We need a full-size violin tailpiece with a fine tuner on every string, for the student outfits our dealers put together. Beginners can't set pitch cleanly at the pegs, and add-on tuners get lost or scratch the violin. Plan on 20,000 a year, at no more than €9 each for parts and labour. We're a small fittings maker, at home in wood, turned parts and presswork. There's no moulding or casting here, and assembly is by hand at the bench with small presses.

It has to suit an ordinary violin. The body should be 110 to 115 mm long, and the whole thing 40 g at most, because weight there dulls the sound. It hangs from the usual end button with an 8 mm neck. Saddles vary, so give the attachment at least 5 mm of length adjustment. Strings have 3 mm ball ends and are up to 1 mm thick beside the ball. They pull 45 to 85 N each and up to 250 N together, for years. Any one tuner should survive 130 N without bending for good. Nothing may hang more than 10 mm below the body's underside at any setting, or it will mark the belly.

Each tuner should move its string at least 2 mm, by no more than 0.2 mm a turn, and stay where it's left. A child has to turn it at full tension, so 0.04 N·m at most. Some teachers later take off one or two tuners and hang those strings straight on the tailpiece, so that must work too. It should match dark wooden pegs and chinrests, and the metal must put up with sweaty hands.

The designer's answer:

**What the strings ask for**

The worst string pulls 85 N in use and 130 N in an overload. All four pull 250 N on the body and its attachment. The tuner has to be fine (0.2 mm a turn), light to turn and shallow underneath. It must also come off singly.

**Design decisions**

1. **A bell crank between screw and string.** A screw pulling the string directly is simpler. But an M2 screw has a 0.4 mm pitch, twice the allowed movement per turn, and it would carry the full 85 N. I use a lever with a 20 mm arm under the screw and an 8.8 mm arm at the string. The screw then carries 85 × 8.8 / 20 = 37 N. With this screw arm, a string arm below about 7.9 mm would miss the 2 mm range, and one above 10 mm would exceed 0.2 mm a turn.

2. **Four separate tuners, fanned.** One frame with a common shaft would save pieces, but a teacher couldn't remove a single tuner. So each lever has its own bracket, clamped through its own hole in the head. The posts stand 3.9 and 10.7 mm either side of the centre and lean outward by 12 and 24 degrees. Parallel posts on these seats would be 6.8 mm apart sideways, and the 6.8 mm screw heads would touch as they passed each other. Fanned, the heads keep about 2 mm between them when fully in.

3. **A hollowed head, to keep the levers off the belly.** With a flat underside, the outer tuners would sit about 2 mm lower and use up the whole 10 mm. I hollow the head to four flats, one square to each post, leaving 4.6 mm of wood under each clamp nut. The lowest lever then reaches about 8 mm below the underside with its screw fully in.

4. **A rosewood body.** It is 114 mm long and just under 42 mm wide at the head, narrowing to 15.2 mm at the waist. Rosewood matches the other fittings without stain, and its grain runs lengthwise, along the pull.

5. **Keyholes and a fret, for strings without tuners.** Each 4.5 mm hole passes the tuner's post and also a 3 mm ball. A 1.5 mm slot runs forward from it and holds the ball underneath. A maple fret, about 2.2 mm proud, lifts such a string off the wood.

6. **A pressed steel channel as bracket.** It is 0.6 mm strip, 2.7 mm wide inside at the front to guide the 2.5 mm lever, and 4.4 mm wide round the post. The post's staked rim is 3.4 mm across and wouldn't fit the narrow part. At 130 N the section at the post hole sees 57 × 20 − 130 × 1.3 = 970 N·mm. That gives about 220 MPa at the flange edge, less 20 MPa from the direct pull, and about 210 MPa in the web beside the hole, against a yield of 235 MPa.

7. **A forked lever in C45 steel.** The upright rises in front of the head and ends in two prongs, which hook over the ball. The slit is 1.1 mm wide at its floor, so a 1 mm string enters, and 1.7 mm at its mouth, so a 3 mm ball can't pull through. The upright sees about 200 MPa at 130 N. Hardening protects the faces where the ball and the screw tip rub.

8. **A screw that holds its setting.** M2 x 0.4 has a lead angle of 4.2 degrees, so it holds down to a friction coefficient of about 0.06. The screw travels 5.3 mm in 13 turns. The string moves 2.2 mm, at 0.16 to 0.18 mm a turn. Inward travel ends when the screw's head meets the clamp nut. Outward, the lever stops against the post's staked rim. The string itself is the return spring.

9. **A post threaded inside and out.** Its outer M3.5 x 0.35 thread takes the clamp nut and its inner M2 thread takes the thumbscrew, so one hole in the wood serves both. The inner thread is 5.5 mm long. Above it a plain mouth takes the screw's unthreaded neck, and below it a plain bore keeps staking away from the thread.

10. **A bought nylon tailgut.** A stock 2 mm cord with threaded ends and two nuts costs no tooling. The nuts sit in a pocket under the tail, with 8 mm of wood behind them. At 250 N each bears on 6.8 mm² of end grain, at 18 MPa. The 14 mm threads let the loop grow by 3 mm or shrink by 5 mm.

**Making it**

At 80,000 of each tuner piece a year, the €9 limit favours dies for the steel and bar work for the brass.

- **Body:** routed from below and above; keyholes cut in one clamping on an indexing fixture; cord holes drilled in a jig; sanded and oiled. Pocket corners keep a 1 mm cutter radius.
- **Fret:** routed from maple strip, with its crest rounded from both sides.
- **Bracket:** blanked and pressed. Its holes are pierced after forming, so that they stay round and in line.
- **Lever:** blanked, drilled in a jig, slit with a saw, then hardened and tempered. A second hole keeps it from turning under the saw.
- **Post:** turned from ductile C260 brass, because its end is staked.
- **Pivot pin:** cold headed from soft steel wire, with a tail for riveting.
- **Clamp nut and thumbscrew:** turned from C360 rod that is already knurled, which saves an operation on each.
- **Finish:** all the tuner metal is gold plated against sweat.
- **Bought:** the tailgut with its two nuts, ordered for 250 N continuous and 400 N proof.

**Putting it together**

1. Glue the fret into its groove, then oil the wood.
2. Stake each post into its bracket. This comes before the lever, which covers the staked end.
3. Lay in the lever, push the pin through and rivet it; check that the lever swings.
4. Push the post up through its keyhole and tighten the clamp nut by hand.
5. Put PTFE grease on the thumbscrew's thread and tip, and run it in.
6. Feed the cord ends through the tail and screw on their nuts in the pocket.

**Check against the brief**

- **Body length, 110 to 115 mm:** met, 114 mm. The levers stand about 8 mm ahead of the wood.
- **Mass, 40 g:** met by calculation, about 36 g.
- **Hanging below the underside, 10 mm:** met with strings on, about 8 mm at the outer levers with the screws fully in. Not yet shown for a lever hanging loose without its string: that is 9.4 mm as drawn, but each 0.1 mm of play or error where it stops against the bracket's web adds about 0.4 mm. Those tolerances must be added up before release, and the web brought forward if they pass 10 mm.
- **String movement, 2 mm and 0.2 mm a turn:** met, 2.2 mm and at most 0.18 mm.
- **Staying put:** to be tested with the grease in. The thread holds by itself down to a friction coefficient of about 0.06.
- **Turning, 0.04 N·m:** to be tested. I estimate 0.02 greased; dry, it may exceed the limit.
- **130 N on one tuner:** to be tested. The margins are thin: about 210 MPa against 235 in the bracket, before the local rise at its hole, and about 280 against 310 in the thumbscrew.
- **250 N for years:** to be tested. The wood is lightly loaded, but the cord rests on the rating it is ordered to.
- **Ball and string size:** met, with one limit. Over about the last three turns a ball won't pass between hook and wood, so the screw must be backed off before stringing.
- **End button and 5 mm of adjustment:** met; the loop is about 11 mm wide inside and adjusts by 8 mm.
- **Strings hung without tuners:** the ball and string fit; the strength of the short wood ahead of the slot is to be tested.
- **Matching wood and sweat:** rosewood matches; the plating's wear is to be tested.
- **€9:** not costed. Dies, pre-knurled rod and the stock tailgut serve it, but parts, plating and labour must be priced before the dies are ordered.

The clamp nut needs at least 4.0 mm of wood before it runs out of thread, and below 4.4 mm the screw's head would land on the post, so the routed 4.6 mm has to be held.

design.py (build123d, millimetres) builds the pieces and their assembly, and ends with product, the parts list, where each made piece names the folder of its shop programs. Its other words: bodies: what moves as one, the first standing still; joins: how the copies of a body hold; joints: a tree, each at 0 in the pose drawn; flexible: thin and springy; stops: copies that meet at the end of a range; followers: pushed along until they touch; order: each copy with the way it comes from, and how far; show: about six seconds of the product at work; set: formed after fitting; part_of: the larger machine; yearly: how many are made in a year; spec: the ratings, loads, sizes and flows of such a product.

FILE: design.py
"""4/4 violin tailpiece, English pattern, with four lever fine tuners and a nylon tailgut."""
from math import acos, atan2, degrees, hypot, radians, sin, tan

from build123d import *


# Body: x runs from the head to the tail, the flat underside is z = 0
LENGTH, WIDTH, EDGE_R, END_R, FRET_X = 114, 42, 1, 0.8, 3.6
ROWS = [  # x, half width, ridge height, height of the shoulder's control point, slope at the ridge
    (0, WIDTH / 2, 10.2, 5, 13),
    (FRET_X, 20.2, 11.1, 5.5, 15),
    (20, 16.1, 10.3, 5.8, 14),
    (38, 11.4, 9.2, 5.2, 17),
    (56, 8.3, 8.6, 5, 21),
    (75, 7.6, 8.9, 5.6, 24),
    (94, 7.7, 10.5, 7, 26),
    (103, 7.8, 11.3, 7.6, 26),
    (112, 7.9, 11.2, 7.6, 26),
    (LENGTH, 7.4, 10.4, 7.2, 26),
]
CROWN = 0.57  # share of the half width over which a slope keeps its angle
HEAD_PITCH = 3  # the tuners stand square to the falling ridge
HEAD = Location((14.1, 0, 4.3), (0, HEAD_PITCH, 0))
INNER, OUTER = (3.9, 0, 12), (10.7, -2.2, 24)  # tuner seats on the head: y, z, lean
SEATS = [(side * y, z, side * lean) for side, (y, z, lean) in ((-1, OUTER), (-1, INNER), (1, INNER), (1, OUTER))]
KEYHOLES = [HEAD * Location((0, y, z), (-lean, 0, 0)) for y, z, lean in SEATS]
KEYHOLE_D, SLOT_W, SLOT_L = 4.5, 1.5, 7.5
SPOT_D, CLAMPED = 6, 4.6  # flat for the clamp nut and the wood left under it
HOLLOW_BLEND, HOLLOW_END, HOLLOW_FADE_R = 8, 7, 80  # hollow under the head
POCKET_L, POCKET_W, POCKET_DEPTH, POCKET_R, POCKET_END = 18, 10.4, 5.2, 1, 106
CORD_HOLE_D, CORD_Y, CORD_Z = 2.4, 2.1, 3

# Fret, upright across the head
FRET = Plane((FRET_X, 0, 4.9), x_dir=(0, 1, 0), z_dir=(1, 0, 0))
FRET_W, FRET_R, GLUE = 1.8, 0.5, 0.1
FRET_ROW = (ROWS[1][1], 8.4, 3.3, 15)  # as a row of the body, without x
FRET_FOOT = -1.8  # its ends are upright below this height
GROOVE_FLOOR = 2.5  # above the tuner seats

# Tuner: the origin is on the post's axis, where the bracket meets the wood
PIVOT_X, PIVOT_Z = -20, -3.4
SHEET, BEND_R, CHEEK_GAP = 0.6, 0.5, 2.7
BRACKET_FRONT, WEB_FRONT, CHEEK_DEPTH, FLANGE_DEPTH = -22.2, -18, 5.6, 5.3
BRACKET_REAR, REAR_DEPTH = 6.5, 3.8
GUIDE_END, SEAT_START, SEAT_GAP, WIDENING_R = -11, -2, 4.4, 15  # the channel guides the lever's arm, then widens to take the post
FLANGE = [  # corners of the bracket's side: x, z, radius
    (WEB_FRONT, -SHEET - BEND_R, 0.5),
    (BRACKET_FRONT, -SHEET - BEND_R, 0.4),
    (BRACKET_FRONT, -CHEEK_DEPTH, 1.5),
    (-18.5, -CHEEK_DEPTH, 4),
    (-17, -FLANGE_DEPTH, 4),
    (-7, -FLANGE_DEPTH, 10),
    (BRACKET_REAR, -REAR_DEPTH, 1.5),
]
LEVER_T, HUB_R, LEVER_H, LEVER_HOLE_D = 2.5, 2.3, 12.1, 1.6
SLIT_W, SLIT_MOUTH = 1.1, 1.7
SLIT_Z = 7  # a plain floor, so deep that the string clears it at every setting
ARM_L, ARM_TOP = 22, 2.3
LEVER_HOLES = [(0, 0), (17, 0)]  # the pivot, and a hole that locates the lever for slitting and hangs it for plating
FULL_SWING = 20  # unstrung, the lever swings on until its upright meets the bracket's web
BALL_D = 3  # the standard ball end of a violin string
CRANK = [  # corners of the lever about its pivot: x, z, radius
    (-HUB_R, -HUB_R, HUB_R),
    (ARM_L, -HUB_R, 3),
    (ARM_L, ARM_TOP, 1),
    (0.5, ARM_TOP, 1),
    (1.1, 6.8, 3),
    (0.1, 9.5, BALL_D / 2),  # seat for the ball
    (4.7, LEVER_H, 1),  # hook
    (-HUB_R, LEVER_H, 3),
]
PIN_D, PIN_PLAY, PIN_HEAD_D, PIN_HEAD_H, PIN_HEAD_R = 1.6, 0.1, 2, 0.35, 0.3
PIN_TAIL_D = 1.2  # the pin's shoulder takes the riveting, so the cheeks can't close on the lever
CHEEK_HOLES, PIN_GRIP = ((-1, PIN_D), (1, PIN_TAIL_D)), CHEEK_GAP + 2 * SHEET
POST_D, POST_SHOULDER, POST_H = 4.3, 1.9, 7.4
POST_THREAD, POST_PITCH, POST_RUN_OUT = 3.5, 0.35, 1.1  # M3.5 x 0.35
POST_BORE_D, POST_TAPPED = 2.15, 0.4  # plain below this height, so that staking spares the thread
POST_MOUTH = 1.5  # plain so deep at the top too: it takes the thumbscrew's run-out, so that the head reaches the nut
POST_HOLE_D, SPIGOT_D, STAKE_D, STAKE_H = 2.9, 2.85, 3.4, 0.5
NUT_D, NUT_H, COLLAR_D, COLLAR_H = 6.5, 3, 5.7, 1.1
SLEEVE_H = 1  # the nut reaches into the keyhole and centres the post
KNOB_D, KNOB_H, KNOB_CHAMFER = 6.8, 1.9, 0.3
SCREW_D, SCREW_PITCH, SCREW_RUN_OUT = 2, 0.4, 1.2  # M2, self-locking
SCREW_L, TIP_R = 14, 0.8
KNURL_TEETH, KNURL_DEPTH, BREAK = 28, 0.25, 0.2
TURNS_IN, TURNS_FREE = 7, 28  # down to the clamp nut, and right out of the post
KNOB_Z = CLAMPED + NUT_H + TURNS_IN * SCREW_PITCH
TURNS_OUT = (SCREW_L - KNOB_Z - SHEET - STAKE_H) / SCREW_PITCH  # back to the lever's upper stop

# Tailgut, a stock fitting sold with its two nuts: the loop goes round the violin's end button
CORD_D, CORD_PITCH, CORD_THREAD_L, CORD_SPARE = 2, 0.4, 14, 3  # M2 ends
GUT_NUT_D, GUT_NUT_L, GUT_COLLAR_D, GUT_COLLAR_L, GUT_CONE = 3.8, 6, 3.2, 1.5, 0.3
CORD_START = POCKET_END - GUT_NUT_L - CORD_SPARE
LOOP_CORNERS = [(CORD_START, CORD_Y, CORD_Z), (118, CORD_Y, CORD_Z), (146, 8, 5.5)]
LOOP_R, SPREAD_R = 6.4, 30


def swing(turns):
    """The lever's angle from its upper stop when the thumbscrew is turned in so far."""
    rise = KNOB_Z - SCREW_L + TIP_R - turns * SCREW_PITCH - PIVOT_Z
    return degrees(atan2(-PIVOT_X, rise) - acos((ARM_TOP + TIP_R) / hypot(PIVOT_X, rise)))


def ball_centre():
    """Where the string's ball lies on the lever."""
    below, corner, hook = (Vector(x, z) for x, z, _ in CRANK[4:7])
    down, up = (below - corner).normalized(), (hook - corner).normalized()
    return corner + (down + up) * (BALL_D / 2 / sin(radians(down.get_angle(up))))


def roof(half, ridge, shoulder, slope, foot):
    """Control points of one slope, from the ridge round the shoulder."""
    return (0, ridge), (CROWN * half, ridge - CROWN * half * tan(radians(slope))), (half, shoulder), (half, foot)


def body_section(x, half, ridge, shoulder, slope):
    with BuildSketch(Plane.YZ.offset(x)) as section:
        with BuildLine():
            Bezier(*roof(half, ridge, shoulder, slope, EDGE_R))
            RadiusArc((half, EDGE_R), (half - EDGE_R, 0), EDGE_R)
            mirror(about=Plane.YZ)
            Line((EDGE_R - half, 0), (half - EDGE_R, 0))
        make_face()
    return section.sketch


def arch(height, blend=0):
    """The section under four flats that lie so high above the tuner seats."""
    with BuildSketch() as section:
        Rectangle(WIDTH + 2, WIDTH / 2)
        for y, z, lean in SEATS:
            with Locations(Location((y, z), -lean) * Pos(0, height)):
                Rectangle(2 * WIDTH, WIDTH, align=(Align.CENTER, Align.MIN), mode=Mode.SUBTRACT)
        if blend:
            fillet(section.vertices().sort_by(Axis.Y)[-3:], blend)
    return section.face()


def knurl(d):
    """Corners of a straight knurl, with a flat on each tooth."""
    tooth = ((0, d / 2 - KNURL_DEPTH), (0.33, d / 2), (0.67, d / 2))
    return [Vector(r, 0).rotate(Axis.Z, (k + part) * 360 / KNURL_TEETH) for k in range(KNURL_TEETH) for part, r in tooth]


def body_outside():
    sections = [body_section(*row) for row in ROWS]
    with BuildPart() as outside:
        loft(sections[1:-1])
        loft(sections[:2])  # bevel ahead of the fret
        loft(sections[-2:])  # bevel round the tail
        fillet(outside.faces().sort_by(Axis.X)[0].edges(), END_R)
    return outside.part


def make_body():
    outside, floor = body_outside(), arch(GROOVE_FLOOR)
    hollow = HEAD * (Plane.YZ.offset(HOLLOW_END) * arch(0, HOLLOW_BLEND))
    with BuildPart() as body:
        add(outside)
        extrude(hollow, WIDTH, dir=-HEAD.x_axis.direction, mode=Mode.SUBTRACT)
        revolve(hollow, (HEAD * Pos(HOLLOW_END, 0, -HOLLOW_FADE_R)).y_axis, 30, mode=Mode.SUBTRACT)
        with BuildSketch(FRET):  # groove for the fret
            Rectangle(WIDTH + 1, WIDTH / 2 - 1)
            add(floor, mode=Mode.SUBTRACT)
        extrude(amount=FRET_W / 2, both=True, mode=Mode.SUBTRACT)
        for seat in KEYHOLES:
            with BuildSketch(Plane(seat).offset(-0.5)):
                Circle(KEYHOLE_D / 2)
                SlotCenterPoint((-SLOT_L / 2, 0), (0, 0), SLOT_W)
            extrude(amount=2 * CLAMPED, mode=Mode.SUBTRACT)
            with BuildSketch(Plane(seat).offset(CLAMPED)):
                Circle(SPOT_D / 2)
            extrude(amount=CLAMPED, mode=Mode.SUBTRACT)
        with BuildSketch():  # pocket for the tailgut nuts
            with Locations((POCKET_END - POCKET_L / 2, 0)):
                RectangleRounded(POCKET_L, POCKET_W, POCKET_R)
        extrude(amount=POCKET_DEPTH, mode=Mode.SUBTRACT)
        with BuildSketch(Plane.YZ.offset(LENGTH)):
            with Locations((-CORD_Y, CORD_Z), (CORD_Y, CORD_Z)):
                Circle(CORD_HOLE_D / 2)
        extrude(amount=POCKET_END - POCKET_R - LENGTH, mode=Mode.SUBTRACT)
    return body.part


def fret_outline():
    floor, half = arch(GROOVE_FLOOR + GLUE), FRET_ROW[0]
    with BuildSketch() as outline:
        with BuildLine():
            Bezier(*roof(*FRET_ROW, FRET_FOOT))
            Polyline((half, FRET_FOOT), (half, FRET_FOOT - CLAMPED), (0, FRET_FOOT - CLAMPED))
            mirror(about=Plane.YZ)
        make_face()
        add(floor, mode=Mode.SUBTRACT)
    return outline.face()


def make_fret():
    outline = fret_outline()
    with BuildPart() as fret:
        extrude(outline, (FRET_W - GLUE) / 2, both=True)
        fillet(fret.edges().filter_by(GeomType.LINE, reverse=True), FRET_R)
    return fret.part


def channel(wall, beyond=1):
    """The room inside the bracket or, with its wall, all that it fills: narrow along the lever, wide round the post."""
    side = [(BRACKET_FRONT - beyond, CHEEK_GAP), (GUIDE_END, CHEEK_GAP), (SEAT_START, SEAT_GAP), (BRACKET_REAR + beyond, SEAT_GAP)]
    with BuildPart() as bar:
        with BuildSketch(Plane.XY.offset(wall - SHEET)) as plan:
            Polygon(*[(x, hand * (gap / 2 + wall)) for hand in (-1, 1) for x, gap in side[::-hand]], align=None)
            fillet(plan.vertices().sort_by(Axis.X)[2:-2], WIDENING_R)
        extrude(amount=-2 * CHEEK_DEPTH)
        fillet(bar.edges().group_by(Axis.Z)[-1].filter_by(Axis.Y, reverse=True), BEND_R + wall)
    return bar.part


def make_bracket():
    outside, inside = channel(SHEET), channel(0)
    with BuildPart() as bracket:
        add(outside)
        add(inside, mode=Mode.SUBTRACT)
        with BuildSketch(Plane.XZ) as side:
            Polygon(*[(x, z) for x, z, _ in FLANGE], (BRACKET_REAR, 1), (WEB_FRONT, 1), align=None)
            for x, z, r in FLANGE:
                fillet(side.vertices().sort_by_distance((x, z, 0))[0], r)
        extrude(amount=CHEEK_DEPTH, both=True, mode=Mode.INTERSECT)
        for hand, hole in CHEEK_HOLES:
            with BuildSketch(Plane((PIVOT_X, 0, PIVOT_Z), z_dir=(0, hand, 0))):
                Circle(hole / 2)
            extrude(amount=PIN_GRIP, mode=Mode.SUBTRACT)
        Hole(POST_HOLE_D / 2)
    return bracket.part


def make_lever():
    with BuildPart() as lever:
        with BuildSketch() as outline:
            Polygon(*[(x, z) for x, z, _ in CRANK], align=None)
            for x, z, r in CRANK:
                fillet(outline.vertices().sort_by_distance((x, z, 0))[0], r)
        extrude(amount=LEVER_T / 2, both=True)
        fillet(lever.edges().filter_by(Axis.Z, reverse=True), BREAK)
        with Locations(*LEVER_HOLES):
            Hole(LEVER_HOLE_D / 2)
        with BuildSketch(Plane.YZ):  # slit for the string
            Polygon((SLIT_Z, -SLIT_W / 2), (LEVER_H, -SLIT_MOUTH / 2), (LEVER_H, SLIT_MOUTH / 2), (SLIT_Z, SLIT_W / 2), align=None)
        extrude(amount=ARM_L, both=True, mode=Mode.SUBTRACT)
    return lever.part


def make_pivot_pin():
    with BuildPart() as pin:
        Cylinder((PIN_TAIL_D - PIN_PLAY) / 2, PIN_GRIP)
        with Locations((0, 0, SHEET / 2)):
            Cylinder((PIN_D - PIN_PLAY) / 2, PIN_GRIP - SHEET)
        with Locations((0, 0, (PIN_GRIP + PIN_HEAD_H) / 2), (0, 0, -(PIN_GRIP + PIN_HEAD_H) / 2)):
            Cylinder(PIN_HEAD_D / 2, PIN_HEAD_H)
        rims = pin.edges().filter_by(GeomType.CIRCLE).sort_by(Axis.Z)
        fillet([rims[0], rims[-1]], PIN_HEAD_R)
    return pin.part


def make_post():
    with BuildPart() as post:
        for d, low, high in ((STAKE_D, -SHEET - STAKE_H, -SHEET), (SPIGOT_D, -SHEET, 0), (POST_D, 0, POST_SHOULDER), (POST_THREAD, POST_SHOULDER, POST_H)):
            with BuildSketch(Plane.XY.offset(low)):
                Circle(d / 2)
            extrude(amount=high - low)
        chamfer(post.edges().sort_by(Axis.Z)[-1], BREAK)
        Hole(SCREW_D / 2)
        with BuildSketch(Plane.XY.offset(POST_TAPPED)):
            Circle(POST_BORE_D / 2)
        extrude(amount=-POST_H, mode=Mode.SUBTRACT)
        with Locations((0, 0, POST_H)):
            Hole(POST_BORE_D / 2, POST_MOUTH)
    return post.part


def make_clamp_nut():
    with BuildPart() as nut:
        with BuildSketch(Plane.XY.offset(COLLAR_H)):
            Circle(NUT_D / 2)
        extrude(amount=NUT_H - COLLAR_H)
        chamfer(nut.edges().filter_by(GeomType.CIRCLE), BREAK)
        with BuildSketch():
            Polygon(*knurl(NUT_D), align=None)
        extrude(amount=NUT_H, mode=Mode.INTERSECT)
        with BuildSketch():
            Circle(COLLAR_D / 2)
        extrude(amount=COLLAR_H)
        with BuildSketch():
            Circle(POST_D / 2)
        extrude(amount=-SLEEVE_H)
        Hole(POST_THREAD / 2)
    return nut.part


def make_thumbscrew():
    with BuildPart() as screw:
        with BuildSketch():
            Circle(KNOB_D / 2)
        extrude(amount=KNOB_H)
        chamfer(screw.edges().filter_by(GeomType.CIRCLE), KNOB_CHAMFER)
        with BuildSketch():
            Polygon(*knurl(KNOB_D), align=None)
        extrude(amount=KNOB_H, mode=Mode.INTERSECT)
        with BuildSketch(Plane.XZ):
            with BuildLine():
                Polyline((0, -SCREW_L), (0, 0), (SCREW_D / 2, 0), (SCREW_D / 2, SCREW_D / 2 - SCREW_L), (TIP_R, TIP_R - SCREW_L))
                RadiusArc((TIP_R, TIP_R - SCREW_L), (0, -SCREW_L), TIP_R)
            make_face()
        revolve(axis=Axis.Z)
    return screw.part


def cord_path():
    """Centre line of the tailgut: out of one hole, round the loop and into the other."""
    points = [Vector(p) for p in LOOP_CORNERS] + [Vector(x, -y, z) for x, y, z in reversed(LOOP_CORNERS)]
    with BuildLine() as path:
        start = points[0]
        for before, corner, after, r in zip(points, points[1:], points[2:], (SPREAD_R, LOOP_R, LOOP_R, SPREAD_R)):
            way_in, way_out = (corner - before).normalized(), (after - corner).normalized()
            reach = r * tan(radians(way_in.get_angle(way_out) / 2))
            Line(start, corner - way_in * reach)
            start = corner + way_out * reach
            TangentArc(corner - way_in * reach, start, tangent=way_in)
        Line(start, points[-1])
    return path.wire()


def make_tailgut():
    path = cord_path()
    with BuildPart() as cord:
        with BuildSketch(Plane(LOOP_CORNERS[0], z_dir=(1, 0, 0))):
            Circle(CORD_D / 2)
        sweep(path=path)
    return cord.part


def make_tailgut_nut():
    bore, rim, collar, step = CORD_D / 2, GUT_NUT_D / 2, GUT_COLLAR_D / 2, GUT_NUT_L - GUT_COLLAR_L
    with BuildPart() as nut:
        with BuildSketch(Plane.XZ):
            Polygon((bore, 0), (rim, 0), (rim, step - GUT_CONE), (collar, step), (collar, GUT_NUT_L), (bore, GUT_NUT_L), align=None)
        revolve(axis=Axis.Z)
    return nut.part


REST_ANGLE = 3.25
LYING = Rot(0, 0, 90) * Pos(LENGTH, 0, 0) * Rot(0, REST_ANGLE, 0) * Pos(-LENGTH, 0, 0)
TUNERS = [LYING * seat for seat in KEYHOLES]
PIVOT = Location((PIVOT_X, 0, PIVOT_Z), (90, 0, 0))
LEVER = PIVOT * Rot(0, 0, -swing(0))
STRINGS = list(zip((1, 2, 3, 4), "GDAE", TUNERS))
TENSIONS = (45, 45, 55, 85)  # newtons

if __name__ == "__main__":
    bracket, post, lever, pin = make_bracket(), make_post(), make_lever(), make_pivot_pin()
    clamp_nut, thumbscrew, tailgut_nut = make_clamp_nut(), make_thumbscrew(), make_tailgut_nut()
    assembly = Compound(children=[
        LYING * make_body(),  # Body-1
        LYING * FRET.location * make_fret(),  # Fret-1
        *[at * bracket for at in TUNERS],  # Bracket
        *[at * post for at in TUNERS],  # Post
        *[at * LEVER * lever for at in TUNERS],  # Lever
        *[at * PIVOT * pin for at in TUNERS],  # Pivot pin
        *[at * Pos(0, 0, CLAMPED) * clamp_nut for at in TUNERS],  # Clamp nut
        *[at * Pos(0, 0, KNOB_Z) * thumbscrew for at in TUNERS],  # Thumbscrew
        LYING * make_tailgut(),  # Tailgut-1
        *[LYING * Location((POCKET_END, y, CORD_Z), (0, -90, 0)) * tailgut_nut for y in (-CORD_Y, CORD_Y)],  # Tailgut nut
    ])


def thread(male, d, pitch, start, end):
    return {"male": male, "d": d, "pitch": pitch, "from": start, "to": end}


def tuner_joints(n, string, at):
    # "lifted": in use the tailpiece hangs between the strings and the violin's end button
    return [
        {"name": f"{string} screw", "type": "screw", "on": "frame", "moves": f"{string} screw", "at": list(at.position),
         "axis": list(-at.z_axis.direction), "pitch": SCREW_PITCH, "range": [-360 * TURNS_FREE, 360 * TURNS_IN], "comes_out": True, "lifted": True},
        {"name": f"{string} lever", "type": "hinge", "on": "frame", "moves": f"{string} lever", "at": list((at * PIVOT).position),
         "axis": list(at.y_axis.direction), "range": [-swing(0), FULL_SWING - swing(0)], "holds_by": "load", "lifted": True},
    ]


def tuner_steps(n, string, at):
    up, down, side = list(at.z_axis.direction), list(-at.z_axis.direction), list(-at.y_axis.direction)
    return [
        {"group": f"{string} tuner", "steps": [
            {"put": [f"Bracket-{n}"]},
            {"put": [f"Post-{n}"], "from": up, "travel": 5},
            {"put": [f"Lever-{n}"], "from": list(-at.x_axis.direction), "travel": 30},
            {"put": [f"Pivot pin-{n}"], "from": side, "travel": 8}]},
        {"put": [f"@{string} tuner"], "from": down, "travel": 25},
        {"put": [f"Clamp nut-{n}"], "from": up, "travel": 12},
        {"put": [f"Thumbscrew-{n}"], "from": up, "travel": 20},  # with PTFE grease on thread and tip
    ]


product = {
    "name": "Violin tailpiece with four fine tuners",
    "yearly": 20000,
    "part_of": "violin",
    "pieces": {
        "Body": {"folder": "body", "material": "rosewood", "finish": "rosewood"},
        "Fret": {"folder": "fret", "material": "maple", "finish": "maple"},
        "Bracket": {"folder": "bracket", "material": "mild steel S235", "finish": "gold"},
        "Post": {"folder": "post", "material": "brass C260", "finish": "gold", "set": True, "threads": [
            thread(True, POST_THREAD, POST_PITCH, [0, 0, POST_H], [0, 0, POST_SHOULDER + POST_RUN_OUT]),
            thread(False, SCREW_D, SCREW_PITCH, [0, 0, POST_H - POST_MOUTH], [0, 0, POST_TAPPED])]},
        "Lever": {"folder": "lever", "material": "steel C45", "finish": "gold"},
        "Pivot pin": {"folder": "pivot_pin", "material": "cold-heading steel C10C", "finish": "gold", "set": True},
        "Clamp nut": {"folder": "clamp_nut", "material": "brass C360", "finish": "gold", "threads": [
            thread(False, POST_THREAD, POST_PITCH, [0, 0, -SLEEVE_H], [0, 0, NUT_H])]},
        "Thumbscrew": {"folder": "thumbscrew", "material": "brass C360", "finish": "gold", "threads": [
            thread(True, SCREW_D, SCREW_PITCH, [0, 0, SCREW_D / 2 - SCREW_L], [0, 0, -SCREW_RUN_OUT])]},
        # A pliable cord, free to slide inward until it is strung
        "Tailgut": {"bought": "4/4 violin tailgut, drawn nylon monofilament 2 x 107, threaded ends, for 250 N continuous and 400 N proof",
                    "material": "nylon", "finish": "black plastic", "grams": 0.4, "flexible": True, "threads": [
            thread(True, CORD_D, CORD_PITCH, [CORD_START, y, CORD_Z], [CORD_START + CORD_THREAD_L, y, CORD_Z]) for y in (-CORD_Y, CORD_Y)]},
        # It sets the loop's length; its undersized thread grips the nylon
        "Tailgut nut": {"bought": "knurled self-locking nut, supplied with the tailgut", "material": "brass", "finish": "brass", "grams": 0.4, "threads": [
            thread(False, CORD_D, CORD_PITCH, [0, 0, 0], [0, 0, GUT_NUT_L])]},
    },
    "bodies": {"frame": ["Body-1"],
               **{f"{string} screw": [f"Thumbscrew-{n}"] for n, string, _ in STRINGS},
               **{f"{string} lever": [f"Lever-{n}"] for n, string, _ in STRINGS}},
    "joins": [["Fret-1", "Body-1", "glue"],
              *[[f"{piece}-{n}", f"Bracket-{n}", "stake"] for n, _, _ in STRINGS for piece in ("Post", "Pivot pin")]],
    "joints": [joint for tuner in STRINGS for joint in tuner_joints(*tuner)],
    "stops": [stop for n, string, _ in STRINGS for stop in (
        {"joint": f"{string} screw", "at": 360 * TURNS_IN, "between": [f"Thumbscrew-{n}", f"Clamp nut-{n}"]},
        {"joint": f"{string} lever", "at": -swing(0), "between": [f"Lever-{n}", f"Post-{n}"]},
        {"joint": f"{string} lever", "at": FULL_SWING - swing(0), "between": [f"Lever-{n}", f"Bracket-{n}"]})],
    # The violin's strings, which are left out, keep the levers against their screws; unstrung, a lever hangs loose
    "followers": [{"joint": f"{string} lever", "between": [f"Lever-{n}", f"Thumbscrew-{n}"], "toward": -1} for n, string, _ in STRINGS],

    "order": [
        {"put": ["Body-1"]},
        {"put": ["Fret-1"], "from": list(LYING.z_axis.direction), "travel": 15},  # glued to bare wood; the body's oil goes on after this
        *[step for k in (1, 2, 0, 3) for step in tuner_steps(*STRINGS[k])],
        {"put": ["Tailgut-1"], "from": list(LYING.x_axis.direction), "travel": 25},
        {"put": ["Tailgut nut-1", "Tailgut nut-2"], "path": [list(LYING.x_axis.direction * -(GUT_NUT_L + CORD_SPARE + 1)), list(LYING.z_axis.direction * -15)]},
    ],
    "show": [
        {"move": {"G screw": 360 * TURNS_IN, "A screw": 360 * TURNS_IN}, "seconds": 1.5},
        {"move": {"D screw": 360 * TURNS_IN, "E screw": 360 * TURNS_IN}, "seconds": 1.5},
        {"move": {f"{string} screw": -360 * TURNS_OUT for string in "GDAE"}, "seconds": 2},
        {"move": {f"{string} screw": 0 for string in "GDAE"}, "seconds": 1},
    ],
    "spec": {
        "grams": 36,
        "size": [None, WIDTH, None],
        "loads": [*[{"on": f"Lever-{n}", "newtons": pull, "way": list(-at.x_axis.direction), "at": list((at * LEVER * Pos(ball_centre())).position)}
                    for (n, _, at), pull in zip(STRINGS, TENSIONS)],
                  {"on": "Tailgut-1", "newtons": sum(TENSIONS), "way": list(LYING.x_axis.direction), "at": list((LYING * cord_path()) @ 0.5)}],
        "work": [{"drive": "E screw", "by": "finger", "out": "E lever", "travel": 14, "newtons": TENSIONS[-1] * ball_centre().Y}],
    },
}
